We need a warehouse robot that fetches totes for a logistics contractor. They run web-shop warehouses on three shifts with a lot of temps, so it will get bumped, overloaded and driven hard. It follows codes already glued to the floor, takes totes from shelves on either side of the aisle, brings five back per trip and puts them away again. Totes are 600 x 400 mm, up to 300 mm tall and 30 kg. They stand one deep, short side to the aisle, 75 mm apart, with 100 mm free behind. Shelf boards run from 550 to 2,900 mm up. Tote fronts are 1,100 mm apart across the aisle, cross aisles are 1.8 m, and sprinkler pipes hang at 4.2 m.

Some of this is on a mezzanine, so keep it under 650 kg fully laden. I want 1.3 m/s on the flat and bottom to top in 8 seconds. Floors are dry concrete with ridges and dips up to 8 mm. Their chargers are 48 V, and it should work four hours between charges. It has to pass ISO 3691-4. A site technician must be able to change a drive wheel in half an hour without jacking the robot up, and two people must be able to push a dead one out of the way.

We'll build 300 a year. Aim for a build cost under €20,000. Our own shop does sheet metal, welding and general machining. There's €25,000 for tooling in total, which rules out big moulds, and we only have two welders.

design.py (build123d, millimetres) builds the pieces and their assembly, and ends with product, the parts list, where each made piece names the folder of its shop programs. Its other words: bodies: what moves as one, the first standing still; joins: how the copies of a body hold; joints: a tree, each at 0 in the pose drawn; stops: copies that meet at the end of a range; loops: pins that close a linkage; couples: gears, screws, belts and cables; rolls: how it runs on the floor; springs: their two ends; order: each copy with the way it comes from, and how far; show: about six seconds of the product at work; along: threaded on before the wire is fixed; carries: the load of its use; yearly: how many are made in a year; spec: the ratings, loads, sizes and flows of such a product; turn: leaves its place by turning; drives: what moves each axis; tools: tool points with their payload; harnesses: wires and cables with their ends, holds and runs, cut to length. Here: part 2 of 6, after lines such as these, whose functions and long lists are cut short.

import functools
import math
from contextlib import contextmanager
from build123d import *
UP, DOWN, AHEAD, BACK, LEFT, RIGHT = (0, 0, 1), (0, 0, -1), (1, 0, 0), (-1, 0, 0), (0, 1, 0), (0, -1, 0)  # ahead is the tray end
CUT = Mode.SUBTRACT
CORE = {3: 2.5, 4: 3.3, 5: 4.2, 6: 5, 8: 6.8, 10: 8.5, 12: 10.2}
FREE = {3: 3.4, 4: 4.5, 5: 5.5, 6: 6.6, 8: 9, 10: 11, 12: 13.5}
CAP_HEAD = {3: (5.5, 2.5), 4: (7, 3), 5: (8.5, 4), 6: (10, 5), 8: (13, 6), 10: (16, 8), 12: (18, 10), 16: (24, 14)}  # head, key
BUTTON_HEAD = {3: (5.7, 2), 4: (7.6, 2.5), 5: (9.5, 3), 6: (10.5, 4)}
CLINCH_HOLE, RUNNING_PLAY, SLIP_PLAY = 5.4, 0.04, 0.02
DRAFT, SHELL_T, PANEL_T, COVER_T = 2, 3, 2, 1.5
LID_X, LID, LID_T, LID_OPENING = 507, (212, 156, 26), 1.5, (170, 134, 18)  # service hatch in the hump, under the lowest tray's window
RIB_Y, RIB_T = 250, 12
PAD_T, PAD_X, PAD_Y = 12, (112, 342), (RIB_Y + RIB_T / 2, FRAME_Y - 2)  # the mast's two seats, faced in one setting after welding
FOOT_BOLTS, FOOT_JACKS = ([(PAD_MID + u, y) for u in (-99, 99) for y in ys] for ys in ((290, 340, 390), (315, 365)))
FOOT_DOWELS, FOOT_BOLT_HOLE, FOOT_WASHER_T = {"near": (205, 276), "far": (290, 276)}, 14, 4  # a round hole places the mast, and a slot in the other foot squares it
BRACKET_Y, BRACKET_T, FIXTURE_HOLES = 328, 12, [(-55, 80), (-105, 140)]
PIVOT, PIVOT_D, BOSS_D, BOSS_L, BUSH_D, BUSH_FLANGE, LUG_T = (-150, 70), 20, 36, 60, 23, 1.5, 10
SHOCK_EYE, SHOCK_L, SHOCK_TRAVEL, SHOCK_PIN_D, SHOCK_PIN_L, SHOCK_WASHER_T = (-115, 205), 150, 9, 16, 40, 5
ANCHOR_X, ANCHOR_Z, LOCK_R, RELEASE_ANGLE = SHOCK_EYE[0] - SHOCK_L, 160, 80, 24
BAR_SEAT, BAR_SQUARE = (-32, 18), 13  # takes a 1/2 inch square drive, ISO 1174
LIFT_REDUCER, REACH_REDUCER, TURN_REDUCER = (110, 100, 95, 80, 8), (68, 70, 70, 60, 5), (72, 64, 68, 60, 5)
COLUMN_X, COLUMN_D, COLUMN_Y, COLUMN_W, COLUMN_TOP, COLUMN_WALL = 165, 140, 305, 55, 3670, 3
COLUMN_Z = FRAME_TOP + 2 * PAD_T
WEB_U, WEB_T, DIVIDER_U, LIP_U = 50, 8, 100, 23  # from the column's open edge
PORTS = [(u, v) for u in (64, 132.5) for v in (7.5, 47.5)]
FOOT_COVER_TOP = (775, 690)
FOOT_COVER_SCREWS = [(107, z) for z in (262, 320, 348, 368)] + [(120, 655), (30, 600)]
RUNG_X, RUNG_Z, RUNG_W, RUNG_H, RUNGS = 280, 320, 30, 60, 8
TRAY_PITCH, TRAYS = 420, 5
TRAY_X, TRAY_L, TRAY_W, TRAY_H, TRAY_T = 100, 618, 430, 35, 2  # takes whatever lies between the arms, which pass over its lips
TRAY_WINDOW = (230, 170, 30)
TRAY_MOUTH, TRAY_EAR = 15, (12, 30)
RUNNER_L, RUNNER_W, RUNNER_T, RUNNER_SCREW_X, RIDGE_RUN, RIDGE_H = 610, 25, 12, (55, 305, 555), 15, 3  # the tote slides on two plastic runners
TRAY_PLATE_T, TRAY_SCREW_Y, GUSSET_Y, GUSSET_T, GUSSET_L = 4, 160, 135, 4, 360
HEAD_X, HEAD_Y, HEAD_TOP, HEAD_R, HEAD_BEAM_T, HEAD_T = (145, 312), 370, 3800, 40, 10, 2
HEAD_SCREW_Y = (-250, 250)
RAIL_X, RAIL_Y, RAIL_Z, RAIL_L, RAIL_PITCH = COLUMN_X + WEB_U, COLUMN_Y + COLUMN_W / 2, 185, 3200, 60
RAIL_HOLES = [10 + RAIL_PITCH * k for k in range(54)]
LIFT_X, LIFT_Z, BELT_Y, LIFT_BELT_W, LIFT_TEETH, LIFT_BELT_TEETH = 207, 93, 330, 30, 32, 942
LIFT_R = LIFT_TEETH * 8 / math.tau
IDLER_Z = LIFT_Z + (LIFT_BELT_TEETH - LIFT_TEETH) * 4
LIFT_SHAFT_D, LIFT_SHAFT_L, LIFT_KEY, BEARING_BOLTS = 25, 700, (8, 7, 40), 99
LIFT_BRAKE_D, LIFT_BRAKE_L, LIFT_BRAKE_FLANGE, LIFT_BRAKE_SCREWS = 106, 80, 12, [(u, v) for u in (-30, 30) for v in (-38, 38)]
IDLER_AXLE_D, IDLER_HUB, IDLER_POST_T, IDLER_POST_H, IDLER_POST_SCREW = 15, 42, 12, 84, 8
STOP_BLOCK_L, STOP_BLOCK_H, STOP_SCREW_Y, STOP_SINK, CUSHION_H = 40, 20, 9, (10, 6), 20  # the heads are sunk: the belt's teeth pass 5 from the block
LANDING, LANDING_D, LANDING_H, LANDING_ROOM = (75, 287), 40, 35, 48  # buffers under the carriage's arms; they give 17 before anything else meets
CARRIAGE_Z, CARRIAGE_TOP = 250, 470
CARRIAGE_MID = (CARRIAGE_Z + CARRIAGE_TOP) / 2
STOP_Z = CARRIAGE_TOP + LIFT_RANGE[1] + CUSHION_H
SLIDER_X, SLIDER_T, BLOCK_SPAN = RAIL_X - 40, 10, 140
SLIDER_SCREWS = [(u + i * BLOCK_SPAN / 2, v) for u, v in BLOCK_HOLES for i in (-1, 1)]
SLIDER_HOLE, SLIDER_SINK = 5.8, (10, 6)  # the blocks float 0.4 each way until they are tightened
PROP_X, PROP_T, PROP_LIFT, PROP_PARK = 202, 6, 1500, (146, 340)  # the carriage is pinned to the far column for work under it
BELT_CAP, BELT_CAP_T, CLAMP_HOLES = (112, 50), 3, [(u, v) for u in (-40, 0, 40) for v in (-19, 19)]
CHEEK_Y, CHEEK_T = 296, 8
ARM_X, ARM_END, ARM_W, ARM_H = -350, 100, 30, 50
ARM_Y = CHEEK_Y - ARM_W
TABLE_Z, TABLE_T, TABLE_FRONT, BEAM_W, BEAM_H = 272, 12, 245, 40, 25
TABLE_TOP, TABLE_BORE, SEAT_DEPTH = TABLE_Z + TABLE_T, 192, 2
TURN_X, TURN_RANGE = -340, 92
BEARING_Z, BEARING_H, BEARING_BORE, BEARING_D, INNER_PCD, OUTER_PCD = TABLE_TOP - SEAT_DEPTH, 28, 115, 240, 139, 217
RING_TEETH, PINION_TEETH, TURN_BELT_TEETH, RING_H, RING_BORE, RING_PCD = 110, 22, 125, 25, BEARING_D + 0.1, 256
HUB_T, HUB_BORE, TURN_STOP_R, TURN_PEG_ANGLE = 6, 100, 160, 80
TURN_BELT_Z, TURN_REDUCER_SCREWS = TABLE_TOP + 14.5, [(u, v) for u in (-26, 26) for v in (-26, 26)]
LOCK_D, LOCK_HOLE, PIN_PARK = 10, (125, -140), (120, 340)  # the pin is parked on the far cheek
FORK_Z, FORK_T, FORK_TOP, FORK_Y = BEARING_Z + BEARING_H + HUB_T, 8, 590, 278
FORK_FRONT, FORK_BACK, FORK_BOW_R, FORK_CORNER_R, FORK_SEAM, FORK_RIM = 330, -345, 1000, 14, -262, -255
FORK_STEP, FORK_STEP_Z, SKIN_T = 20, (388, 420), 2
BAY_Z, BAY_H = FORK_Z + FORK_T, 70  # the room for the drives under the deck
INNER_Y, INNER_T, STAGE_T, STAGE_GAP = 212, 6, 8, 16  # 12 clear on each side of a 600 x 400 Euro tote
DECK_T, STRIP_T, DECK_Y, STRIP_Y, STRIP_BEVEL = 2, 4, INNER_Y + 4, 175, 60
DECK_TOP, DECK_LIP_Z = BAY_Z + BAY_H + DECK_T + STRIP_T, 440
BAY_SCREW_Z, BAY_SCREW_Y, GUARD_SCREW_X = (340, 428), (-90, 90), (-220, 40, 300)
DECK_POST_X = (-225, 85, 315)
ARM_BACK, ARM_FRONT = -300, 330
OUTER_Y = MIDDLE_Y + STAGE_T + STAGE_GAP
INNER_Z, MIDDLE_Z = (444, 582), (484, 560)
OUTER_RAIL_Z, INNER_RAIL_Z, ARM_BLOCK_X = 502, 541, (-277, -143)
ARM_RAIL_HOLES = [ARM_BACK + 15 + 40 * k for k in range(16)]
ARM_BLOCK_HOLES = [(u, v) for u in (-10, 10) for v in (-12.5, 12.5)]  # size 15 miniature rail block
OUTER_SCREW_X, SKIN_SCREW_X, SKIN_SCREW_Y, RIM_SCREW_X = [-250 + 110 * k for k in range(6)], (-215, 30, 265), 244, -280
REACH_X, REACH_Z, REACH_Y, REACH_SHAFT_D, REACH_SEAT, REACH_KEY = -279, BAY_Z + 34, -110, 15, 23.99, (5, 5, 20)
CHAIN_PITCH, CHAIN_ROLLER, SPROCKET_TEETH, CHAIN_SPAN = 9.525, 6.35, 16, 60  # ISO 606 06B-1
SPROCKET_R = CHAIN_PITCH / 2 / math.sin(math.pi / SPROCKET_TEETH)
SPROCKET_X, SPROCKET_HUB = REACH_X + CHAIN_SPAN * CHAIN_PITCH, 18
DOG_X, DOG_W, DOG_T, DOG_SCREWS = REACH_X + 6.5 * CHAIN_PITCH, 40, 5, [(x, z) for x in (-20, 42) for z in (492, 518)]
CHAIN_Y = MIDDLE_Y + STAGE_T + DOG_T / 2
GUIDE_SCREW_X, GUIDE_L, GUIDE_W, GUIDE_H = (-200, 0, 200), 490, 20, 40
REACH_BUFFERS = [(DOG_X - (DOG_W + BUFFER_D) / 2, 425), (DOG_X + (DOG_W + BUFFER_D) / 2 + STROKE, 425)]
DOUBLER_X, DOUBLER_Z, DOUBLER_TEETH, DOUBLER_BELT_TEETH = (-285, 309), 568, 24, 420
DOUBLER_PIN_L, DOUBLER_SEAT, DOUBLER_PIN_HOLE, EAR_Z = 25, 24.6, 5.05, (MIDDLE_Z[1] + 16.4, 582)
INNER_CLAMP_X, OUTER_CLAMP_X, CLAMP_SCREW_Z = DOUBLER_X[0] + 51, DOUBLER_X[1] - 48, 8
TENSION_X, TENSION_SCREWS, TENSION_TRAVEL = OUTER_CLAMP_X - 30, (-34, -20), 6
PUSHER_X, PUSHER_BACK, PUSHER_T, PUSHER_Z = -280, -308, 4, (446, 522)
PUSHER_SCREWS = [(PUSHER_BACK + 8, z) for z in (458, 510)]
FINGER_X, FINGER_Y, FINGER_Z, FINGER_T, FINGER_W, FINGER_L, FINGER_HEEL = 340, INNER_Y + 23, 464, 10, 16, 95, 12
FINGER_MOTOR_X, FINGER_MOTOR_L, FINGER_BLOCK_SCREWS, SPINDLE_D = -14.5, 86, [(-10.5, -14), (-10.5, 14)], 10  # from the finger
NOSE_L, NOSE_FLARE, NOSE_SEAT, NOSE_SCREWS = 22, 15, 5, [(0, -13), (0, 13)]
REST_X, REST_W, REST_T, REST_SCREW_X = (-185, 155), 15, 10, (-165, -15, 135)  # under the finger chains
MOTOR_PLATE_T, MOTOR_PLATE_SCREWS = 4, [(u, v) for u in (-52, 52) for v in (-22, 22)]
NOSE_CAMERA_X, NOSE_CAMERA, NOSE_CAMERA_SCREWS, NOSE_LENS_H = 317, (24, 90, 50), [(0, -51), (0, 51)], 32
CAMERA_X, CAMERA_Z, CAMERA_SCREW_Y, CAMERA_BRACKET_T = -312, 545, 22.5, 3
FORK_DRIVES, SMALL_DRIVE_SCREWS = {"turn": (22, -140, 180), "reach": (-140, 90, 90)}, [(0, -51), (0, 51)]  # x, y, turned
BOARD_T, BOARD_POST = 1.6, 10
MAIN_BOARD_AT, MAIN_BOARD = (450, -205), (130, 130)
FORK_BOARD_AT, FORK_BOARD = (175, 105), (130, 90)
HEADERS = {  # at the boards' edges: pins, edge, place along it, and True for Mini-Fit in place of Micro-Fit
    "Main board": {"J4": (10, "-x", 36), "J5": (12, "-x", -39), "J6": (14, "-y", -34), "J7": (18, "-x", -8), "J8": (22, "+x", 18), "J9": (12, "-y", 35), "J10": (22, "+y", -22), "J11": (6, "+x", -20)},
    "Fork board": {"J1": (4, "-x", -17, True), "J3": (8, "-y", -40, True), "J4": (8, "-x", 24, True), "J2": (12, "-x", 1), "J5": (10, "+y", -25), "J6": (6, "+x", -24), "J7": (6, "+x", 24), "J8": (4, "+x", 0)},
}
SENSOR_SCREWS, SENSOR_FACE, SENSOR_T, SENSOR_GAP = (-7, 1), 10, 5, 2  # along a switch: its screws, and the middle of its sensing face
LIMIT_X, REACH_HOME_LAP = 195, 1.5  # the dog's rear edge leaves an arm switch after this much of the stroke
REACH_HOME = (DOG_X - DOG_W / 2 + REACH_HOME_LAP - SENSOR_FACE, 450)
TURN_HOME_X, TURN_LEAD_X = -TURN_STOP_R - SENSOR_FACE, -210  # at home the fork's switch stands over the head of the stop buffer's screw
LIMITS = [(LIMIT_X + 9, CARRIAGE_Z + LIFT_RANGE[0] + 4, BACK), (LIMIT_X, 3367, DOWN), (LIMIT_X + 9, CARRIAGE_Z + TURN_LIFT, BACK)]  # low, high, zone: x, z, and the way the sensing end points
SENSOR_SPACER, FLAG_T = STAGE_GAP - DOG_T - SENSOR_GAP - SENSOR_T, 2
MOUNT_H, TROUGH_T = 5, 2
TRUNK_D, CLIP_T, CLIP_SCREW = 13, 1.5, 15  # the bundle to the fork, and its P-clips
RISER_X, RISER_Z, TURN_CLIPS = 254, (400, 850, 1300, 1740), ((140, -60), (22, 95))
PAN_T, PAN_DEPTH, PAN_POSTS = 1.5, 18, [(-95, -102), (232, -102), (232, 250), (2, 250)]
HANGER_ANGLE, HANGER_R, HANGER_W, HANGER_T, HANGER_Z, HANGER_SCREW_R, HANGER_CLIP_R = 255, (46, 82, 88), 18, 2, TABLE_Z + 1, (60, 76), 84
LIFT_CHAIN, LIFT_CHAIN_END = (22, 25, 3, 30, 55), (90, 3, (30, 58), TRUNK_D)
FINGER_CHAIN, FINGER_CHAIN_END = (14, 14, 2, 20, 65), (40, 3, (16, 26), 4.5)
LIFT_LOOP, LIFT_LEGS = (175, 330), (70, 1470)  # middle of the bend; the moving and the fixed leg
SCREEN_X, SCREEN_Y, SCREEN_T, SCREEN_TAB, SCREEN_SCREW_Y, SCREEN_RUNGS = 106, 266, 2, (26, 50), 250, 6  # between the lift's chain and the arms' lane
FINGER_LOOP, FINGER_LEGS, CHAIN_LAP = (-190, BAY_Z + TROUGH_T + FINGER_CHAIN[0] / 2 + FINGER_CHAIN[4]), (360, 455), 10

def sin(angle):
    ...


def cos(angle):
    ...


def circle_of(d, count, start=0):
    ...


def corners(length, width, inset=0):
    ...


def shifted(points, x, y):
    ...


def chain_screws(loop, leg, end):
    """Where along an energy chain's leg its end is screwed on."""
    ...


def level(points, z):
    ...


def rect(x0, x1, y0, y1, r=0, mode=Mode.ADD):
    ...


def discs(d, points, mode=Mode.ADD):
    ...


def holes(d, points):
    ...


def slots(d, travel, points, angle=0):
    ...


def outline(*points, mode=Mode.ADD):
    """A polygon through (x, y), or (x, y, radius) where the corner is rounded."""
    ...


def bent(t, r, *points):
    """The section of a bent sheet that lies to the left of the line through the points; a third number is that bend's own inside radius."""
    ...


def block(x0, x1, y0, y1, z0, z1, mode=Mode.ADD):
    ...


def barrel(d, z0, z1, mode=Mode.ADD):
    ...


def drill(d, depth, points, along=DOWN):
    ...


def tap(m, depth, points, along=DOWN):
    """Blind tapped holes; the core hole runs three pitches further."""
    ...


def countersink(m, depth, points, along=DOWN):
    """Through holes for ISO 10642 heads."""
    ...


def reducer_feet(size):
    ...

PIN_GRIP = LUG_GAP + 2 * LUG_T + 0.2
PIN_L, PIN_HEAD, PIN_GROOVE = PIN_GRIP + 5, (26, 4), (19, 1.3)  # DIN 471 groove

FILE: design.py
def make_pivot_pin():
    with BuildPart() as pin:
        barrel(PIVOT_D - RUNNING_PLAY, 0, PIN_L)
        chamfer(pin.edges().sort_by(Axis.Z)[-1], 1)
        barrel(PIN_HEAD[0], -PIN_HEAD[1], 0)
        barrel(PIVOT_D, PIN_GRIP, PIN_GRIP + PIN_GROOVE[1], CUT)
        barrel(PIN_GROOVE[0], PIN_GRIP, PIN_GRIP + PIN_GROOVE[1])
    return pin.part


def make_adjusting_arm():
    top, (x, z) = SHOCK_EYE[1] - ANCHOR_Z, BAR_SEAT
    with BuildPart() as arm:
        with BuildSketch():
            outline((-20, -LOCK_R - 18, 16), (20, -LOCK_R - 18, 16), (20, top + 19, 16), (-20, top + 19, 16), (x - 20, z + 12, 16), (x - 20, z - 14, 16), (-20, -28, 30))
            with Locations(BAR_SEAT):  # a bar here holds the spring while the lock screw is moved
                RectangleRounded(BAR_SQUARE, BAR_SQUARE, 0.5, mode=CUT)
            holes(FREE[10], [(0, 0), (0, -LOCK_R)])
            holes(12, [(0, top)])
        extrude(amount=BRACKET_T)
    return arm.part


# ---------------------------------------------------------------- mast and trays

RUNG_LEVELS = [RUNG_Z + TRAY_PITCH * k for k in range(RUNGS)]
RUNG_BORES = (-RUNG_H / 4, RUNG_H / 4)
TRAY_LIFT = RUNG_Z + RUNG_H / 2 + TRAY_T + RUNNER_T + RIDGE_H - DECK_TOP  # brings the deck level with the ridges of the lowest tray's runners
RUNNER_SCREWS = [(x, s * STRIP_Y) for x in RUNNER_SCREW_X for s in (-1, 1)]
SCREEN_SCREWS = [z + v for z in RUNG_LEVELS[:SCREEN_RUNGS] for v in RUNG_BORES]
PORT_PLACES = shifted(PORTS, COLUMN_X, COLUMN_Y)


def column_section():
    """A slot for rail and belt that opens toward the fork, and two closed cells behind it."""
    t, d, w = COLUMN_WALL, COLUMN_D, COLUMN_W
    with BuildSketch() as cells:
        rect(WEB_U + WEB_T, DIVIDER_U, t, w - t)
        rect(DIVIDER_U + t, d - t, t, w - t)
        with Locations(*PORTS):
            RectangleRounded(14, 14, 2, mode=CUT)
    with BuildSketch() as section:
        outline((LIP_U, 0, 1), (d, 0, 3), (d, w, 3), (0, w, 1), (0, w - t, 1), (WEB_U, w - t, 2), (WEB_U, t, 2), (LIP_U, t, 1))
        add(cells.sketch, mode=CUT)
        holes(CORE[8], PORTS)
    return section.sketch


def lift_chain_screws(fixed):
    return [(LIFT_LOOP[0] + (2 * fixed - 1) * LIFT_CHAIN[4], z) for z in chain_screws(LIFT_LOOP[1], LIFT_LEGS[fixed], LIFT_CHAIN_END)]


def column(s):
    length, middle = COLUMN_TOP - COLUMN_Z, COLUMN_W / 2
    with BuildPart() as post:
        extrude(column_section(), amount=length)
        drill(8, 24, level(PORTS, 0), UP)
        drill(8, 24, level(PORTS, length))
        drill(5, WEB_T, [(WEB_U, middle, RAIL_Z - COLUMN_Z + z) for z in RAIL_HOLES], AHEAD)
        drill(5, WEB_T, [(WEB_U, middle + j * STOP_SCREW_Y, STOP_Z + STOP_BLOCK_H / 2 - COLUMN_Z) for j in (-1, 1)], AHEAD)
        bores = [z + v - COLUMN_Z for z in RUNG_LEVELS for v in RUNG_BORES]
        drill(FREE[8], COLUMN_WALL, [(RUNG_X - COLUMN_X, 0, z) for z in bores], (0, 1, 0))
        drill(14, COLUMN_WALL, [(RUNG_X - COLUMN_X, COLUMN_W, z) for z in bores], (0, -1, 0))  # the rungs' screws go in here
        drill(3, COLUMN_WALL, [(u, COLUMN_W, z - COLUMN_Z) for u, z in FOOT_COVER_SCREWS], (0, -1, 0))
        if s < 0:
            drill(3, COLUMN_WALL, [Vector(x - COLUMN_X, 0, z - COLUMN_Z) + Vector(way) * v for x, z, way in LIMITS for v in SENSOR_SCREWS], (0, 1, 0))
            drill(3, PORTS[0][1], [(x - COLUMN_X, 0, z - COLUMN_Z) for x, z in lift_chain_screws(1)], LEFT)
            drill(3, COLUMN_WALL, [(RISER_X - CLIP_SCREW - COLUMN_X, 0, z - COLUMN_Z) for z in RISER_Z], LEFT)
            mirror(about=Plane.XZ, mode=Mode.REPLACE)
        else:
            drill(LOCK_D + 0.5, COLUMN_WALL, [(PROP_X - COLUMN_X, 0, CARRIAGE_MID + PROP_LIFT - COLUMN_Z)], LEFT)
    return post.part


def make_near_column():
    return column(-1)


def make_far_column():
    return column(1)


def rung_section():
    """Slotted profile 30 x 60, slot 8."""
    with BuildSketch() as groove:
        outline((1, -4.1), (1, 4.1), (-2.2, 4.1), (-2.2, 8.2, 0.5), (-4.8, 8.2, 0.5), (-9, 4, 0.5), (-9, -4, 0.5), (-4.8, -8.2, 0.5), (-2.2, -8.2, 0.5), (-2.2, -4.1))
    with BuildSketch() as section:
        RectangleRounded(RUNG_W, RUNG_H, 2)
        mouths = [Location((i * RUNG_W / 2, v), 90 - 90 * i) for i in (-1, 1) for v in RUNG_BORES] + [Location((0, j * RUNG_H / 2), 90 * j) for j in (-1, 1)]
        with Locations(*mouths):
            add(groove.sketch, mode=CUT)
        RectangleRounded(24, 9, 2, mode=CUT)
        holes(CORE[8], [(0, v) for v in RUNG_BORES])
    return section.sketch


def make_rung():
    with BuildPart() as rung:
        extrude(rung_section(), amount=COLUMN_Y, both=True)
        for s in (-1, 1):
            drill(8, 20, [(0, v, s * COLUMN_Y) for v in RUNG_BORES], (0, 0, -s))
    return rung.part


def belt_ways():
    for i in (-1, 1):
        rect(LIFT_X + i * (LIFT_R - 7), LIFT_X + i * (LIFT_R + 6), BELT_Y - 18, BELT_Y + 18, 2, CUT)


def make_mast_foot():
    with BuildPart() as foot:
        with BuildSketch():
            (left, right), tip, side = PAD_X, LANDING[0] - LANDING_ROOM / 2, LANDING[1] + LANDING_ROOM / 2  # its tongue carries the landing buffer
            outline((tip, ARM_Y, 6), (right, ARM_Y, 6), (right, PAD_Y[1], 6), (left, PAD_Y[1], 6), (left, side, 10), (tip, side, 6))
            belt_ways()
            holes(FOOT_BOLT_HOLE, FOOT_BOLTS)
            holes(8.05, [FOOT_DOWELS["near"]])
            slots(8.3, 28, [(FOOT_DOWELS["far"][0], ARM_Y)], 90)
            holes(FREE[8], PORT_PLACES)
            holes(8, [LANDING, *FOOT_JACKS])
        extrude(amount=PAD_T)
    return foot.part


def make_mast_foot_cover():
    with BuildPart() as cover:
        with BuildSketch():
            outline((0, COLUMN_Z + 20, 2), (COLUMN_D - 2, COLUMN_Z + 20, 2), (COLUMN_D - 2, FOOT_COVER_TOP[1], 2), (0, FOOT_COVER_TOP[0], 2))
            holes(FREE[3], FOOT_COVER_SCREWS)
        extrude(amount=COVER_T)
    return cover.part


def make_tray():
    half, mouth = TRAY_W / 2, TRAY_MOUTH
    with BuildPart() as tray:
        with BuildSketch(Plane.YZ.offset(mouth)):
            bent(TRAY_T, TRAY_T, (-half, TRAY_H), (-half, 0), (half, 0), (half, TRAY_H))
        extrude(amount=TRAY_L - 5 - mouth)
        for s in (-1, 1):  # the side lips close the corners above the bend reliefs
            block(TRAY_L - 5, TRAY_L - TRAY_T - 0.5, s * half, s * (half - TRAY_T), 6, TRAY_H)
        with BuildSketch(Plane.XZ):
            bent(TRAY_T, TRAY_T, (0, 0), (TRAY_L, 0), (TRAY_L, TRAY_H))
        extrude(amount=half - 5, both=True)
        block(TRAY_L - TRAY_T, TRAY_L, -half, half, 6, TRAY_H)
        with BuildSketch(Plane.XZ):  # lead-in of the lips
            outline((mouth, 14), (mouth + 40, TRAY_H), (mouth, TRAY_H))
        extrude(amount=half, both=True, mode=CUT)
        with BuildSketch():
            with Locations((LID_X - TRAY_X, 0)):
                RectangleRounded(*TRAY_WINDOW)
            discs(CLINCH_HOLE, RUNNER_SCREWS)
        extrude(amount=TRAY_T, mode=CUT)
    return tray.part


def make_tray_runner():  # the tote drops in behind the ridge at its mouth, which holds it when the robot brakes
    with BuildPart() as runner:
        with BuildSketch(Plane.XZ):
            outline((0, 0), (RUNNER_L, 0), (RUNNER_L, RUNNER_T), (RIDGE_RUN, RUNNER_T), (0, RUNNER_T + RIDGE_H))
        extrude(amount=RUNNER_W / 2, both=True)
        countersink(4, RUNNER_T, [(x, 0, RUNNER_T) for x in RUNNER_SCREW_X])
    return runner.part


def make_tray_plate():
    with BuildPart() as plate:
        with BuildSketch():
            top, lip, (wide, high) = RUNG_H / 2, TRAY_W / 2, TRAY_EAR  # its ears are welded to the tray's lips, which carry the overhang
            half = [(TRAY_SCREW_Y + 18, -top, 6), (lip + wide, top - 15, 6), (lip + wide, top + high, 6), (lip, top + high), (lip, top)]
            outline(*half, *[(-p[0], *p[1:]) for p in half[::-1]])
            holes(FREE[6], corners(2 * TRAY_SCREW_Y, RUNG_H / 2))
        extrude(amount=TRAY_PLATE_T)
    return plate.part


def make_tray_gusset():
    with BuildPart() as gusset:
        with BuildSketch():
            outline((0, -6), (0, 4 - RUNG_H), (20, 4 - RUNG_H), (GUSSET_L, -10, 4), (GUSSET_L, 0), (6, 0))
        extrude(amount=GUSSET_T)
    return gusset.part


def make_chain_screen():  # the lift's energy chain glides on it, clear of the arms
    face, levels, (long, high) = RUNG_X - RUNG_W / 2, RUNG_LEVELS[:SCREEN_RUNGS], SCREEN_TAB
    with BuildPart() as screen:
        block(SCREEN_X, face - 3 * SCREEN_T, -SCREEN_Y, SCREEN_T - SCREEN_Y, levels[0] - high / 2, levels[-1] + high / 2)
        with BuildSketch(*[Plane.XY.offset(z) for z in levels]):  # a tab on each rung
            bent(SCREEN_T, SCREEN_T, (face - long, -SCREEN_Y), (face, -SCREEN_Y), (face, long - SCREEN_Y))
        extrude(amount=high / 2, both=True)
        drill(FREE[6], SCREEN_T, [(face, -SCREEN_SCREW_Y, z) for z in SCREEN_SCREWS], BACK)
    return screen.part


def make_head_beam():
    left, right = HEAD_X[0] + HEAD_T, HEAD_X[1] - HEAD_T
    with BuildPart() as beam:
        with BuildSketch():
            rect(left, right, 0, HEAD_Y - 4)
            belt_ways()
            holes(FREE[8], PORT_PLACES)
            mirror(about=Plane.XZ)
        extrude(amount=HEAD_BEAM_T)
        countersink(5, HEAD_BEAM_T, [(LIFT_X + i * IDLER_POST_SCREW, y, 0) for i in (-1, 1) for y in idler_posts()], UP)
        tap(4, 10, [(left, y, HEAD_BEAM_T / 2) for y in HEAD_SCREW_Y], AHEAD)
        tap(4, 10, [(right, y, HEAD_BEAM_T / 2) for y in HEAD_SCREW_Y], BACK)
    return beam.part


def idler_posts():
    return [s * BELT_Y + j * (IDLER_HUB + IDLER_POST_T) / 2 for s in (-1, 1) for j in (-1, 1)]


HEAD_SKIRT, HEAD_H = -4, HEAD_TOP - COLUMN_TOP


def make_head_cover():
    left, right = HEAD_X
    with BuildPart() as cover:
        with BuildSketch(Plane.XZ):
            bent(HEAD_T, HEAD_T, (right, HEAD_SKIRT), (right, HEAD_H), (left, HEAD_H, HEAD_R - HEAD_T), (left, HEAD_SKIRT))
        extrude(amount=HEAD_Y, both=True)
        drill(FREE[4], right - left, [(left, y, HEAD_BEAM_T / 2) for y in HEAD_SCREW_Y], AHEAD)
    return cover.part


def make_head_end_cap():
    left, right = HEAD_X
    with BuildPart() as cap:
        with BuildSketch():
            outline((right, HEAD_SKIRT), (right, HEAD_H, 2 * HEAD_T), (left, HEAD_H, HEAD_R), (left, HEAD_SKIRT))
        extrude(amount=HEAD_T)
    return cap.part


# ---------------------------------------------------------------- lift


def make_idler_post():
    axle = IDLER_Z - COLUMN_TOP - HEAD_BEAM_T
    with BuildPart() as post:
        with BuildSketch():
            outline((-15, 0), (15, 0), (15, IDLER_POST_H, 4), (-15, IDLER_POST_H, 4))
            slots(IDLER_AXLE_D + 0.3, 16, [(0, axle + 2)], 90)
        extrude(amount=IDLER_POST_T / 2, both=True)
        tap(5, 12, [(i * IDLER_POST_SCREW, 0, 0) for i in (-1, 1)], (0, 1, 0))
        drill(FREE[6], IDLER_POST_H - axle, [(0, IDLER_POST_H, 0)], (0, -1, 0))  # tension screw
    return post.part


IDLER_AXLE_L = IDLER_HUB + 2 * IDLER_POST_T + 4


def make_idler_axle():
    with BuildPart() as axle:
        Cylinder((IDLER_AXLE_D - SLIP_PLAY) / 2, IDLER_AXLE_L)
        chamfer(axle.edges().filter_by(GeomType.CIRCLE), 0.5)
        drill(6, IDLER_AXLE_D, [(IDLER_AXLE_D / 2, 0, j * (IDLER_HUB + IDLER_POST_T) / 2) for j in (-1, 1)], BACK)
    return axle.part


def keyways(d, key, places):
    """DIN 6885 form A keyways toward +x."""
    with BuildSketch(Plane.YZ.offset(d / 2 - key_depth(key)), mode=Mode.PRIVATE) as ways:
        with Locations(*[(0, z) for z in places]):
            SlotOverall(key[2], key[0], rotation=90)
    extrude(ways.sketch, amount=key[1], dir=AHEAD, mode=CUT)


def key_depth(key):
    return (key[1] + 1) / 2


LIFT_KEYS = (5 - BELT_Y, 0, BELT_Y - 5, LIFT_BRAKE_L / 2 - RIB_Y)  # near pulley, reducer, far pulley, brake


def make_lift_shaft():
    with BuildPart() as shaft:
        Cylinder(LIFT_SHAFT_D / 2, LIFT_SHAFT_L)  # ground to h6
        chamfer(shaft.edges().filter_by(GeomType.CIRCLE), 1)
        keyways(LIFT_SHAFT_D, LIFT_KEY, LIFT_KEYS)
    return shaft.part


def make_stop_block():
    with BuildPart() as stop:
        block(-STOP_BLOCK_L, 0, -20, 20, 0, STOP_BLOCK_H)
        heads = [(-STOP_BLOCK_L, j * STOP_SCREW_Y, STOP_BLOCK_H / 2) for j in (-1, 1)]
        drill(FREE[5], STOP_BLOCK_L, heads, AHEAD)
        drill(*STOP_SINK, heads, AHEAD)
        drill(6, STOP_BLOCK_H, [(-30, 0, 0)], UP)
    return stop.part


def make_belt_cap():
    with BuildPart() as cap:
        with BuildSketch():
            RectangleRounded(*BELT_CAP, 3)
            holes(FREE[5], CLAMP_HOLES)
        extrude(amount=BELT_CAP_T)
    return cap.part


# ---------------------------------------------------------------- carriage


def make_carriage_cheek():
    back = SLIDER_X + SLIDER_T
    with BuildPart() as cheek:
        with BuildSketch():
            outline((-30, CARRIAGE_Z), (back, CARRIAGE_Z), (back, CARRIAGE_TOP), (90, CARRIAGE_TOP, 8), (80, CARRIAGE_Z + 100, 30), (20, CARRIAGE_Z + ARM_H, 30), (-30, CARRIAGE_Z + ARM_H))
            holes(3, lift_chain_screws(0))
            holes(LOCK_D + 0.3, [PIN_PARK, PROP_PARK])
        extrude(amount=CHEEK_T)
    return cheek.part


def make_slider():  # x runs up the rail, y outward; both are faced and drilled from the blocks' side in one setting after welding
    half = (CARRIAGE_TOP - CARRIAGE_Z) / 2
    with BuildPart() as slider:
        with BuildSketch():
            rect(-half, half, CHEEK_Y + CHEEK_T - RAIL_Y, 22.5)
            holes(5, shifted(CLAMP_HOLES, 0, BELT_Y - RAIL_Y))
        extrude(amount=SLIDER_T)
        drill(SLIDER_HOLE, SLIDER_T, level(SLIDER_SCREWS, SLIDER_T))
        drill(*SLIDER_SINK, level(SLIDER_SCREWS, SLIDER_T))
    return slider.part


def make_switch_flag():  # trips a limit switch past each end of the working lift, where the drive creeps
    with BuildPart() as flag:
        with BuildSketch():
            rect(SLIDER_X + SLIDER_T, LIMIT_X + 6, CARRIAGE_Z, CARRIAGE_TOP)
        extrude(amount=FLAG_T)
    return flag.part


def make_prop_lug():
    with BuildPart() as lug:
        with BuildSketch():
            root = SLIDER_X + SLIDER_T - PROP_X
            outline((root, -25), (15, -15, 8), (15, 15, 8), (root, 25))
            holes(LOCK_D + 0.3, [(0, 0)])
        extrude(amount=PROP_T)
    return lug.part


def box_tube(w, h, wall, length):
    with BuildPart() as tube:
        with BuildSketch():
            RectangleRounded(w, h, 1.5 * wall)
            RectangleRounded(w - 2 * wall, h - 2 * wall, wall / 2, mode=CUT)
        extrude(amount=length)
    return tube.part


ARM_TUBE, BEAM_TUBE = (ARM_W, ARM_H, 3, ARM_END - ARM_X), (BEAM_W, BEAM_H, 3, 2 * ARM_Y)


def make_carriage_arm():
    return box_tube(*ARM_TUBE)


def make_carriage_beam():
    return box_tube(*BEAM_TUBE)


def make_carriage_plate():
    with BuildPart() as plate:
        with BuildSketch():
            rect(ARM_X - TURN_X, TABLE_FRONT, -ARM_Y, ARM_Y)
            Circle(148)
            rect(-TURN_STOP_R - 13, 0, -14, 14, 8)
            holes(TABLE_BORE, [(0, 0)])
            rect(155, TABLE_FRONT - 25, -190, 190, 20, CUT)
            holes(8, circle_of(OUTER_PCD, 12))
            holes(LOCK_D + 0.3, [LOCK_HOLE])
            holes(6, [(-TURN_STOP_R, 0)])
            holes(4, PAN_POSTS)
            holes(3, [(TURN_CLIPS[0][0] - CLIP_SCREW, TURN_CLIPS[0][1])])
        extrude(amount=TABLE_T)
        countersink(5, TABLE_T, level(circle_of(RING_PCD, 6, 15), 0), UP)
        barrel(RING_BORE, TABLE_T - SEAT_DEPTH, TABLE_T, CUT)  # the bearing's seat and pilot, milled after welding
    return plate.part


def make_cable_pan():  # it sinks through the notch in the fork-end shell
    with BuildPart() as pan:
        with BuildSketch():
            outline((-140, -112, 40), (242, -112, 10), (242, 260, 10), (-20, 260, 30), (-140, 120, 60))
            holes(FREE[4], PAN_POSTS)
        extrude(amount=PAN_T)
    return pan.part


def make_cable_hanger():  # reaches from the fork plate down through the bearing; x is the radius
    web, foot, tip = HANGER_R
    with BuildPart() as hanger:
        with BuildSketch(Plane.XZ):
            bent(HANGER_T, HANGER_T, (foot, BAY_Z + HANGER_T), (web, BAY_Z + HANGER_T), (web, HANGER_Z), (tip, HANGER_Z))
        extrude(amount=HANGER_W / 2, both=True)
        drill(FREE[3], HANGER_T, [(r, 0, BAY_Z) for r in HANGER_SCREW_R], UP)
        drill(3, HANGER_T, [(HANGER_CLIP_R - CLIP_SCREW, 0, HANGER_Z)], UP)
    return hanger.part


# ---------------------------------------------------------------- toothed belts (HTD, ISO 13050)

BELT = {8: (0.686, 1.554), 3: (0.381, 0.799)}  # by pitch: land inside, back outside the pitch line
TOOTH = ((-0.325, 0), (-0.15, 0.385), (0.15, 0.385), (0.325, 0))  # in pitches; straight flanks
GROOVE_D, GROOVE_SINK, TIP_R = 0.7, 0.09, 0.1  # in pitches


def pulley_teeth(pitch, teeth, start=0):
    r = teeth * pitch / math.tau - BELT[pitch][0]
    Circle(r)
    with PolarLocations(r + (0.5 - GROOVE_SINK) * pitch, teeth, start):
        SlotCenterToCenter(pitch, GROOVE_D * pitch, mode=CUT)


def belt_centres(pitch, n1, n2, teeth):
    r1, r2, c = n1 * pitch / math.tau, n2 * pitch / math.tau, teeth * pitch / 2
    for _ in range(20):
        a = math.asin((r1 - r2) / c)
        c = (teeth * pitch - r1 * (math.pi + 2 * a) - r2 * (math.pi - 2 * a)) / (2 * math.cos(a))
    return c


def toothed_belt(pitch, width, n1, n2, teeth):
    """Round a pulley at the origin and one along +x, which has a tooth at its far side."""
    (land, back), c = BELT[pitch], belt_centres(pitch, n1, n2, teeth)
    r1, r2 = n1 * pitch / math.tau, n2 * pitch / math.tau
    wrap = math.acos((r1 - r2) / c)
    run, loop = c * math.sin(wrap), teeth * pitch

    def point(s, h):
        s = (s + loop / 2) % loop - loop / 2
        side, s = math.copysign(1, s), abs(s) - r2 * wrap
        if s < run:
            t, on = wrap + min(s, 0) / r2, max(s, 0)
            return c + (r2 + h) * math.cos(t) - on * math.sin(t), side * ((r2 + h) * math.sin(t) + on * math.cos(t))
        t = wrap + (s - run) / r1
        return (r1 + h) * math.cos(t), side * (r1 + h) * math.sin(t)

    a, b = r2 * wrap, r2 * wrap + run
    with BuildPart() as belt:
        with BuildLine(Plane.XY.offset(-width / 2)) as smooth:
            ThreePointArc(point(-a, back), point(0, back), point(a, back))
            Line(point(a, back), point(b, back))
            ThreePointArc(point(b, back), (-r1 - back, 0), point(-b, back))
            Line(point(-b, back), point(-a, back))
        inside = [(*point((k + u) * pitch, -land - depth * pitch), -width / 2) for k in range(teeth) for u, depth in TOOTH]
        extrude(Face(smooth.wire(), [Wire.make_polygon(inside)]), amount=width, dir=UP, clean=False)
    return belt.part


PINION_X = belt_centres(8, RING_TEETH, PINION_TEETH, TURN_BELT_TEETH)
LIFT_BACK_X, DOUBLER_R = LIFT_X - LIFT_R - BELT[8][1], DOUBLER_TEETH * 3 / math.tau
# Clamps: length, width, thickness; width, depth and places of the grooves
LIFT_CLAMP = (*BELT_CAP, 8, 6, 3.5, [(LIFT_Z - CARRIAGE_MID) % 8 + 8 * k for k in range(-7, 7)])
DOUBLER_CLAMP = (21, 25, 5, 2, 1.3, [3 * k for k in range(-3, 4)])


def clamp_plate(size, d, places):
    """Grooved on its face z = 0, which lies on the belt's lands."""
    length, width, t, groove, depth, grooves = size
    with BuildPart() as plate:
        with BuildSketch(Plane.XZ):
            rect(-length / 2, length / 2, -t, 0)
            slots(groove, 2 * depth - groove, [(x, 0) for x in grooves], 90)
        extrude(amount=width / 2, both=True)
        drill(d, t, level(places, 0))
    return plate.part


def make_lift_clamp():
    return clamp_plate(LIFT_CLAMP, FREE[5], CLAMP_HOLES)


def make_doubler_clamp():
    return clamp_plate(DOUBLER_CLAMP, 3, [(0, j * CLAMP_SCREW_Z) for j in (-1, 1)])


# ---------------------------------------------------------------- turning joint


def ring_teeth():
    rim = RING_TEETH * 8 / math.tau - BELT[8][0]
    with BuildSketch() as teeth:
        with Locations(Rot(0, 0, 180 / RING_TEETH)):
            Circle(rim)
        with PolarLocations(rim - GROOVE_SINK * 8, RING_TEETH, 180 / RING_TEETH):
            Circle(GROOVE_D * 4, mode=CUT)
        fillet([v for v in teeth.vertices() if math.hypot(v.X, v.Y) > rim - 1e-4], TIP_R * 8)
    return teeth.sketch


def make_ring_pulley():
    with BuildPart() as ring:
        extrude(ring_teeth(), amount=RING_H)
        barrel(RING_BORE, 0, RING_H, CUT)
        drill(5, RING_H, level(circle_of(RING_PCD, 6, 15), RING_H))
    return ring.part


HUB_D, HUB_SPIGOT = 160, 4


def make_hub_ring():
    with BuildPart() as hub:
        barrel(BEARING_BORE - RUNNING_PLAY, -HUB_SPIGOT, HUB_T + HUB_SPIGOT)
        Hole(HUB_BORE / 2)
        chamfer(hub.edges().filter_by(GeomType.CIRCLE), 1)
        with BuildSketch():
            Circle(HUB_D / 2)
            holes(HUB_BORE + 5, [(0, 0)])
            holes(FREE[8], circle_of(INNER_PCD, 12))
        extrude(amount=HUB_T)
    return hub.part

def make_motor_plate():
    with BuildPart() as plate:
        with BuildSketch():
            RectangleRounded(132, 72, 6)
            holes(42, [(0, 0)])
            holes(FREE[5], TURN_REDUCER_SCREWS)
            slots(FREE[5], 8, MOTOR_PLATE_SCREWS)  # to tension the belt
        extrude(amount=MOTOR_PLATE_T)
    return plate.part


# ---------------------------------------------------------------- fork

TURN_PEGS = [(TURN_STOP_R * cos(TURN_PEG_ANGLE), s * TURN_STOP_R * sin(TURN_PEG_ANGLE)) for s in (-1, 1)]
CAMERA_FEET, CAMERA_STAYS = ([(CAMERA_X + u, j * 20) for j in (-1, 1)] for u in (-20, 15))


def fork_plan(inset, front):
    with BuildSketch() as plan:
        discs(2 * (FORK_BOW_R - inset), [(FORK_BACK + FORK_BOW_R, 0)])
        rect(FORK_BACK - 1, front, inset - FORK_Y, FORK_Y - inset, mode=Mode.INTERSECT)
        fillet([v for v in plan.vertices() if v.X < front - 1], FORK_CORNER_R - inset)
    return plan.sketch


def make_fork_back_cover():
    with BuildPart() as cover:
        with BuildSketch():
            add(fork_plan(0, FORK_SEAM))
            add(fork_plan(SKIN_T, 0), mode=CUT)
        extrude(amount=FORK_TOP - FORK_Z + SKIN_T)
    return cover.part


def make_fork_rim():
    with BuildPart() as rim:
        with BuildSketch():
            add(fork_plan(SKIN_T + 0.2, FORK_RIM))
            rect(PUSHER_X - 6, 0, -INNER_Y - 10, INNER_Y + 10, 15, CUT)
            holes(FREE[4], [(RIM_SCREW_X, s * (OUTER_Y + STAGE_T / 2)) for s in (-1, 1)])
            holes(FREE[3] + 0.4, CAMERA_STAYS)
        extrude(amount=SKIN_T)
    return rim.part


def fork_side_cover(s):
    low, (step, top) = FORK_Z - SKIN_T, FORK_STEP_Z
    with BuildPart() as cover:
        with BuildSketch(Plane.YZ.offset(FORK_SEAM)):
            bent(SKIN_T, SKIN_T, (SKIN_SCREW_Y - 8, low), (FORK_Y, low), (FORK_Y, FORK_TOP))
        extrude(amount=FORK_FRONT - FORK_SEAM)
        with BuildSketch(Plane.XZ):
            outline((FORK_SEAM, 0), (FORK_FRONT - FORK_STEP, 0), (FORK_FRONT - FORK_STEP, step, 10), (FORK_FRONT, top, 10), (FORK_FRONT, FORK_TOP, 10), (FORK_SEAM, FORK_TOP))
        extrude(amount=-FORK_Y, mode=Mode.INTERSECT)
        drill(FREE[4], SKIN_T, [(x, SKIN_SCREW_Y, low) for x in SKIN_SCREW_X], UP)
        if s < 0:
            mirror(about=Plane.XZ, mode=Mode.REPLACE)
    return cover.part


def make_near_fork_cover():
    return fork_side_cover(-1)


def make_far_fork_cover():
    return fork_side_cover(1)


def fork_drive_screws():
    return [(x - v * sin(turned), y + v * cos(turned)) for x, y, turned in FORK_DRIVES.values() for _, v in SMALL_DRIVE_SCREWS]


FINGER_CHAIN_Y = INNER_Y + INNER_T + TROUGH_T + FINGER_CHAIN[1] / 2


def make_fork_plate():
    half = OUTER_Y + STAGE_T + 4
    with BuildPart() as plate:
        with BuildSketch():
            add(fork_plan(SKIN_T + 2, ARM_FRONT))
            rect(FORK_BACK, ARM_FRONT, -half, half, 4, Mode.INTERSECT)
            holes(BEARING_BORE + 0.3, [(0, 0)])
            holes(FREE[8], circle_of(INNER_PCD, 12))
            rect(PINION_X - 40, PINION_X + 40, -34, 34, 6, CUT)
            rect(-70, 0, 110, 200, 15, CUT)
            holes(5, shifted(MOTOR_PLATE_SCREWS, PINION_X, 0))
            holes(FREE[5], shifted(reducer_feet(REACH_REDUCER), REACH_X, REACH_Y))
            holes(LOCK_D + 1, [LOCK_HOLE])
            holes(8, TURN_PEGS)
            holes(4, [(x, s * y) for s in (-1, 1) for xs, y in ((DECK_POST_X, STRIP_Y), (SKIN_SCREW_X, SKIN_SCREW_Y)) for x in xs])
            holes(4, fork_drive_screws() + CAMERA_FEET + shifted(NOSE_CAMERA_SCREWS, NOSE_CAMERA_X, 0))
            holes(3, [(TURN_CLIPS[1][0], TURN_CLIPS[1][1] + CLIP_SCREW)] + [(r * cos(HANGER_ANGLE), r * sin(HANGER_ANGLE)) for r in HANGER_SCREW_R])
            holes(3, [(x, s * FINGER_CHAIN_Y) for x in chain_screws(FINGER_LOOP[0], FINGER_LEGS[1], FINGER_CHAIN_END) for s in (-1, 1)])
            slots(14, 20, [(TURN_LEAD_X, 0)])  # for the home sensor's lead
            holes(3, shifted(corners(*FORK_BOARD, 5), *FORK_BOARD_AT) + [(TURN_HOME_X + v, 0) for v in SENSOR_SCREWS])
        extrude(amount=FORK_T)
        countersink(4, FORK_T, [(x, s * (OUTER_Y + STAGE_T / 2), 0) for x in OUTER_SCREW_X for s in (-1, 1)], UP)
        tap(4, 10, [(ARM_FRONT, y, FORK_T / 2) for y in BAY_SCREW_Y], BACK)
    return plate.part


def make_deck():
    with BuildPart() as deck:
        with BuildSketch(Plane.YZ.offset(PUSHER_X - 10)):  # its lips stiffen it and cover the chains
            lip = DECK_LIP_Z - BAY_Z - BAY_H
            bent(DECK_T, DECK_T, (-DECK_Y, lip), (-DECK_Y, 0), (DECK_Y, 0), (DECK_Y, lip))
        extrude(amount=ARM_FRONT - PUSHER_X + 5)
        with BuildSketch(Plane.XZ):  # its nose slopes down to lead the tote on
            bent(DECK_T, DECK_T, (ARM_FRONT - 10, 0), (ARM_FRONT, 0), (ARM_FRONT + 18, -10))
        extrude(amount=DECK_Y - 6, both=True)
        drill(FREE[4], DECK_T, [(x, s * STRIP_Y, 0) for x in DECK_POST_X for s in (-1, 1)], UP)
    return deck.part


def make_deck_strip():
    with BuildPart() as strip:
        with BuildSketch(Plane.XZ):
            outline((PUSHER_X, 0), (ARM_FRONT - 2, 0), (ARM_FRONT - 2 - STRIP_T * sin(STRIP_BEVEL) / cos(STRIP_BEVEL), STRIP_T), (PUSHER_X, STRIP_T))
        extrude(amount=15, both=True)
        countersink(4, STRIP_T, [(x, 0, STRIP_T) for x in DECK_POST_X])
    return strip.part


def bay_screws():
    return [(s * (OUTER_Y + STAGE_T / 2), z) for s in (-1, 1) for z in BAY_SCREW_Z] + [(y, FORK_Z + FORK_T / 2) for y in BAY_SCREW_Y]


def make_bay_cover():  # keeps hands from the sprockets
    with BuildPart() as cover:
        with BuildSketch():
            y = OUTER_Y + STAGE_T + 3
            half = [(y, FORK_Z - SKIN_T, 3), (y, DECK_LIP_Z, 3), (DECK_Y + 2, DECK_LIP_Z, 3), (DECK_Y + 2, BAY_Z + BAY_H - 4, 3)]
            outline(*half, *[(-u, z, r) for u, z, r in half[::-1]])
            holes(FREE[4], bay_screws())
            slots(24, 56, [(0, BAY_Z + NOSE_LENS_H)])  # the nose camera looks out here
        extrude(amount=SKIN_T)
    return cover.part


def make_arm_guard():  # lies over the doubling belt and the gaps between the stages
    with BuildPart() as guard:
        with BuildSketch():
            rect(FORK_RIM + 1, ARM_FRONT, INNER_Y + 2, FORK_Y - SKIN_T - 1, 5)
            holes(FREE[4], [(x, OUTER_Y + STAGE_T / 2) for x in GUARD_SCREW_X])
        extrude(amount=SKIN_T / 2, both=True)
    return guard.part


def arm_block_screws(z):
    return [p for x in ARM_BLOCK_X for p in shifted(ARM_BLOCK_HOLES, x, z)]


def clamp_screws(x):
    return [(x, DOUBLER_Z + j * CLAMP_SCREW_Z) for j in (-1, 1)]


def make_outer_section():
    top = FORK_TOP - SKIN_T
    with BuildPart() as plate:
        with BuildSketch():
            rect(ARM_BACK - 3, ARM_FRONT, BAY_Z, top, 3)
            for x in (-230, -20):
                rect(x, x + 190, 522, 562, 12, CUT)
            slots(FREE[6], TENSION_TRAVEL, clamp_screws(TENSION_X))
            slots(FREE[5] + 0.4, TENSION_TRAVEL + TENSION_SCREWS[1] - TENSION_SCREWS[0], [(TENSION_X + sum(TENSION_SCREWS) / 2, DOUBLER_Z)])
            holes(REACH_SEAT, [(REACH_X, REACH_Z)])
            slots(8.3, 7, [(SPROCKET_X + 1.5, REACH_Z)])  # to tension the chain
            holes(6, REACH_BUFFERS)
            holes(4, [(x, REACH_Z) for x in GUIDE_SCREW_X])
            holes(3, [(x, OUTER_RAIL_Z) for x in ARM_RAIL_HOLES] + [(REACH_HOME[0] + v, REACH_HOME[1]) for v in SENSOR_SCREWS])
            holes(FREE[3], clamp_screws(OUTER_CLAMP_X))
        extrude(amount=STAGE_T)
        tap(4, 10, [(x, BAY_Z, STAGE_T / 2) for x in OUTER_SCREW_X], (0, 1, 0))
        tap(4, 10, [(x, top, STAGE_T / 2) for x in (RIM_SCREW_X, *GUARD_SCREW_X)], (0, -1, 0))
        tap(4, 10, [(ARM_FRONT, z, STAGE_T / 2) for z in BAY_SCREW_Z], BACK)
    return plate.part


def make_middle_section():
    with BuildPart() as plate:
        with BuildSketch():
            rect(ARM_BACK, ARM_FRONT, *MIDDLE_Z, 3)
            for x, i in zip(DOUBLER_X, (1, -1)):  # ears hold the upper ends of the idlers' pins
                outline((x + 15 * i, MIDDLE_Z[1]), (x + 15 * i, EAR_Z[0]), (x - 10 * i, EAR_Z[0]), (x - 10 * i, EAR_Z[1], 2), (x + 31 * i, EAR_Z[1], 6), (x + 31 * i, MIDDLE_Z[1]))
            holes(3, [(x, INNER_RAIL_Z) for x in ARM_RAIL_HOLES])
            holes(FREE[3], arm_block_screws(OUTER_RAIL_Z))
            holes(FREE[4], shifted(DOG_SCREWS, DOG_X, 0))
        extrude(amount=STAGE_T)
        drill(DOUBLER_PIN_HOLE, DOUBLER_SEAT, [(x, EAR_Z[1], STAGE_T / 2) for x in DOUBLER_X], (0, -1, 0))
        tap(4, 9, [(x, EAR_Z[1] - DOUBLER_SEAT, STAGE_T / 2) for x in DOUBLER_X], (0, -1, 0))
    return plate.part


REST_Z = FINGER_LOOP[1] + FINGER_CHAIN[4] - FINGER_CHAIN[0] / 2 - REST_T / 2 - 0.5
REST_SCREWS = [(x, REST_Z) for x in REST_SCREW_X]


def inner_section(s):
    with BuildPart() as plate:
        with BuildSketch():
            rect(PUSHER_BACK, FINGER_X - FINGER_T / 2 - 0.5, *INNER_Z, 3)
            outline((FINGER_X - 12, INNER_Z[0]), (FINGER_X + 4, INNER_Z[0], 2), (FINGER_X + 4, FINGER_Z - FINGER_W / 2), (FINGER_X - 12, FINGER_Z - FINGER_W / 2))  # shoulder for the open finger
            holes(4, PUSHER_SCREWS)
            holes(3, [(x, FINGER_LOOP[1] + FINGER_CHAIN[4]) for x in chain_screws(FINGER_LOOP[0], FINGER_LEGS[0], FINGER_CHAIN_END)])
        extrude(amount=INNER_T)
        countersink(4, INNER_T, level(shifted(FINGER_BLOCK_SCREWS, FINGER_X, FINGER_Z), INNER_T * (s > 0)), (0, 0, -s))
        countersink(3, INNER_T, level(arm_block_screws(INNER_RAIL_Z) + clamp_screws(INNER_CLAMP_X) + REST_SCREWS, INNER_T * (s > 0)), (0, 0, -s))
    return plate.part


def make_near_inner_section():
    return inner_section(-1)


def make_far_inner_section():
    return inner_section(1)


def make_chain_rest():  # carries the finger chain's upper run out into the rack
    with BuildPart() as rest:
        block(*REST_X, -REST_T / 2, REST_T / 2, 0, REST_W)
        tap(3, 8, [(x, 0, 0) for x in REST_SCREW_X], UP)
    return rest.part


def make_pusher():
    with BuildPart() as pusher:
        with BuildSketch(Plane.XY.offset(PUSHER_Z[0])):
            bent(PUSHER_T, PUSHER_T, (PUSHER_BACK, -INNER_Y), (PUSHER_X, -INNER_Y), (PUSHER_X, INNER_Y), (PUSHER_BACK, INNER_Y))
        extrude(amount=PUSHER_Z[1] - PUSHER_Z[0])
        drill(FREE[4], 2 * INNER_Y, [(x, -INNER_Y, z) for x, z in PUSHER_SCREWS], (0, 1, 0))
    return pusher.part


def make_chain_dog():  # three teeth stand between the chain's rollers
    z = REACH_Z + SPROCKET_R
    with BuildPart() as dog:
        with BuildSketch():
            half = [(1.5 * CHAIN_PITCH - 3.3, z - 3), (1.5 * CHAIN_PITCH - 3.3, z + 6), (DOG_W / 2, z + 20), (DOG_W / 2, 468)]
            (left, low), (right, high) = DOG_SCREWS[0], DOG_SCREWS[-1]
            outline(*half, (right + 8, low - 6, 3), (right + 8, high + 8, 3), (left - 8, high + 8, 3), (left - 8, low - 6, 3), *[(-x, v) for x, v in half[::-1]])
            slots(CHAIN_ROLLER + 0.15, 6, [(i * CHAIN_PITCH / 2, z - 3) for i in (-1, 1)], 90)
            holes(4, DOG_SCREWS)
        extrude(amount=DOG_T)
    return dog.part


def make_chain_guide():
    with BuildPart() as guide:
        with BuildSketch():
            Rectangle(GUIDE_L, GUIDE_H)
        extrude(amount=GUIDE_W)
        countersink(4, GUIDE_W, [(x, 0, GUIDE_W) for x in GUIDE_SCREW_X])
    return guide.part


def make_belt_block():
    with BuildPart() as spacer:
        with BuildSketch():
            RectangleRounded(24, 26, 2)
            holes(FREE[3], [(0, j * CLAMP_SCREW_Z) for j in (-1, 1)])
        extrude(amount=STAGE_T)
    return spacer.part


def make_tension_block():
    with BuildPart() as slide:
        with BuildSketch():
            rect(TENSION_SCREWS[0] - 7, 12, -13, 13, 2)
            holes(FREE[3], [(0, j * CLAMP_SCREW_Z) for j in (-1, 1)])
            holes(5, [(x, 0) for x in TENSION_SCREWS])
        extrude(amount=STAGE_T)
    return slide.part


REACH_KEYS = (10 - CHAIN_Y, REACH_Y, CHAIN_Y - 10)
REACH_JOURNAL, REACH_SHOULDER, REACH_END = 11.99, OUTER_Y - 1.6, OUTER_Y + 6


def make_reach_shaft():
    with BuildPart() as shaft:
        Cylinder(REACH_JOURNAL / 2, 2 * REACH_END)
        chamfer(shaft.edges().filter_by(GeomType.CIRCLE), 0.5)
        Cylinder(REACH_SHAFT_D / 2, 2 * REACH_SHOULDER)  # ground to h6
        keyways(REACH_SHAFT_D, REACH_KEY, REACH_KEYS)
    return shaft.part


FINGER_BLOCK = (FINGER_MOTOR_X, 11, INNER_Y + INNER_T - FINGER_Y, 21, -19, 19)
FINGER_SCREW_SEAT = (6, -8.5)  # diameter, and x of its floor
FINGER_SLOT, FINGER_SLOT_FLOOR, FINGER_BUSH_D, FINGER_PILOT, FINGER_MOTOR_PCD = FINGER_T + 0.6, 15, 12, (16.1, 2.5), 22


def make_finger_block():  # x along the spindle, y outward
    with BuildPart() as fork:
        block(*FINGER_BLOCK)
        block(-FINGER_SLOT / 2, FINGER_SLOT / 2, -20, FINGER_SLOT_FLOOR, -20, 20, CUT)
        drill(FINGER_BUSH_D, 30, [(FINGER_MOTOR_X, 0, 0)], AHEAD)
        drill(*FINGER_PILOT, [(FINGER_MOTOR_X, 0, 0)], AHEAD)
        seats = [(FINGER_SCREW_SEAT[1], j * FINGER_MOTOR_PCD / 2, 0) for j in (-1, 1)]
        drill(FINGER_SCREW_SEAT[0], 30, seats, AHEAD)
        drill(FREE[3], 30, seats, BACK)
        tap(4, 8, [(x, FINGER_BLOCK[2], z) for x, z in FINGER_BLOCK_SCREWS], (0, 1, 0))
        drill(3, FINGER_BLOCK[1], [(0, y, z) for y, z in NOSE_SCREWS], AHEAD)
    return fork.part


def make_arm_nose():  # steers a tote that stands aside in between the arms; drawn on the finger block's axes
    _, face, inside, outside, _, top = FINGER_BLOCK
    root, lane = FINGER_T / 2 + 1, INNER_Y - FINGER_Y - 0.5
    with BuildPart() as nose:
        with BuildSketch():
            outline((root, lane), (root + 1.5, lane, 3), (face + NOSE_L, lane + NOSE_FLARE, 2), (face + 2, outside - 4), (face, outside - 4), (face, inside), (root, inside))
        extrude(amount=top, both=True)
        drill(FINGER_BUSH_D + 1, 1, [(face, 0, 0)], AHEAD)  # clears the spindle
        drill(FREE[3], NOSE_L, [(face, y, z) for y, z in NOSE_SCREWS], AHEAD)
        drill(6.2, NOSE_L, [(face + NOSE_SEAT, y, z) for y, z in NOSE_SCREWS], AHEAD)
    return nose.part


def make_finger():
    with BuildPart() as finger:
        with BuildSketch():
            rect(-FINGER_W / 2, FINGER_W / 2, -FINGER_HEEL, FINGER_L, 5)
            holes(SPINDLE_D, [(0, 0)])
        extrude(amount=FINGER_T / 2, both=True)
        drill(4, FINGER_HEEL, [(0, -FINGER_HEEL, 0)], (0, 1, 0))
    return finger.part


SPINDLE_L, SPINDLE_BORE = 22, 6


def make_finger_spindle():
    with BuildPart() as spindle:
        Cylinder((SPINDLE_D - RUNNING_PLAY) / 2, SPINDLE_L)
        chamfer(spindle.edges().filter_by(GeomType.CIRCLE), 0.5)
        Hole(SPINDLE_BORE / 2)
        drill(4.2, SPINDLE_D / 2, [(0, -SPINDLE_D / 2, 0)], (0, 1, 0))  # the finger's set screw passes to the motor's flat
    return spindle.part


def make_camera_bracket():  # stands between fork plate and rim
    top = FORK_TOP - SKIN_T
    with BuildPart() as bracket:
        with BuildSketch(Plane.XZ):
            bent(CAMERA_BRACKET_T, 4, (CAMERA_X - 28, BAY_Z), (CAMERA_X, BAY_Z), (CAMERA_X, top - CAMERA_BRACKET_T), (CAMERA_X + 22, top - CAMERA_BRACKET_T))
        extrude(amount=32, both=True)
        drill(FREE[4], 3, level(CAMERA_FEET, BAY_Z), UP)
        drill(3, CAMERA_BRACKET_T, level(CAMERA_STAYS, top))
        drill(FREE[3], 3, [(CAMERA_X, j * CAMERA_SCREW_Y, CAMERA_Z) for j in (-1, 1)], BACK)
    return bracket.part


def on_edge(size, edge, along, inset):
    across = (size["xy".index(edge[1])] / 2 - inset) * (1 if edge[0] == "+" else -1)
    return (across, along) if edge[1] == "x" else (along, across)


def pegs(size, pins, edge, along, power=False):
    inset, half = (6.6, 6.3 * (pins > 4)) if power else (4.7, (0.75 * pins - 3.65) * (pins > 6))
    return [on_edge(size, edge, along + u, inset) for u in {-half, half}]


def bare_board(size, headers):
    with BuildPart() as board:
        with BuildSketch():
            Rectangle(*size)
            holes(3.2, corners(*size, 5))
            holes(3, [p for plug in headers.values() for p in pegs(size, *plug)])
        extrude(amount=BOARD_T)
    return board.part


def make_main_board():
    return bare_board(MAIN_BOARD, HEADERS["Main board"])


def make_fork_board():
    return bare_board(FORK_BOARD, HEADERS["Fork board"])


# ---------------------------------------------------------------- bought: fasteners


def hexagon(flats, z0, z1, mode=Mode.ADD):
    with BuildSketch(Plane.XY.offset(z0), mode=Mode.PRIVATE) as section:
        RegularPolygon(flats / 2, 6, major_radius=False)
    extrude(section.sketch, amount=z1 - z0, mode=mode)


def make_cap_screw(m, length):
    with BuildPart() as screw:
        barrel(CAP_HEAD[m][0], 0, m)
        barrel(m, -length, 0)
        hexagon(CAP_HEAD[m][1], 0.45 * m, m, CUT)
    return screw.part


def make_button_screw(m, length):
    (d, key), k = BUTTON_HEAD[m], 0.55 * m
    with BuildPart() as screw:
        with BuildSketch(Plane.XZ):
            outline((0, -length), (m / 2, -length), (m / 2, 0), (d / 2, 0), (d / 2, 0.15 * k), (0.45 * d, 0.4 * k), (0.2 * d + 0.1, k), (0, k))
        revolve(axis=Axis.Z)
        hexagon(key, 0.4 * k, k, CUT)
    return screw.part


def make_countersunk_screw(m, length):
    with BuildPart() as screw:
        with BuildSketch(Plane.XZ):
            outline((0, -length), (m / 2, -length), (m / 2, -0.62 * m), (1.12 * m, 0), (0, 0))
        revolve(axis=Axis.Z)
        hexagon(BUTTON_HEAD[m][1], -0.44 * m, 0, CUT)
    return screw.part


def make_set_screw(m, length):
    with BuildPart() as screw:
        barrel(m, -length, 0)
        chamfer(screw.edges().sort_by(Axis.Z)[0], 0.18 * m)
        hexagon(m / 2, -0.5 * m, 0, CUT)
    return screw.part


def make_standoff(m, length):
    with BuildPart() as post:
        hexagon(CAP_HEAD[m][0], 0, length)
        barrel(m, -min(2 * m, 8), 0)
        barrel(m, length - 2 * m - 1, length, CUT)
    return post.part


def sleeve(bore, d, length, flange=None):
    with BuildPart() as ring:
        barrel(d, 0, length)
        if flange:
            barrel(flange[0], 0, flange[1])
        barrel(bore, 0, length, CUT)
    return ring.part


def shoulder_screw(d, length, m, thread):
    with BuildPart() as screw:
        barrel(m, -thread, 0)
        barrel(d - 0.03, 0, length)
        barrel(CAP_HEAD[d][0], length, length + 0.7 * d)
        hexagon(d / 2, length + 0.3 * d, length + 0.7 * d, CUT)
    return screw.part


def make_shock_pin():
    return shoulder_screw(SHOCK_PIN_D, SHOCK_PIN_L, 12, 18)


def make_shock_washer():
    return sleeve(13, 35, SHOCK_WASHER_T)


def make_doubler_pin():
    return shoulder_screw(5, DOUBLER_PIN_L, 4, 8)


def make_dowel():
    with BuildPart() as pin:
        barrel(8.01, 0, 20)
        chamfer(pin.edges().filter_by(GeomType.CIRCLE), 0.8)
    return pin.part


def make_foot_washer():
    return sleeve(10.5, 28, FOOT_WASHER_T)


def make_circlip():
    with BuildPart() as clip:
        add(sleeve(PIN_GROOVE[0], 24, 1.2))
        block(0, 15, -1.5, 1.5, 0, 2, CUT)
    return clip.part


def make_clinch_nut():
    with BuildPart() as nut:
        barrel(7.9, 0, 2)
        barrel(CLINCH_HOLE, -0.9, 0)
        barrel(4, -1, 2, CUT)
    return nut.part


RIVET_NUT_HEAD = 0.8
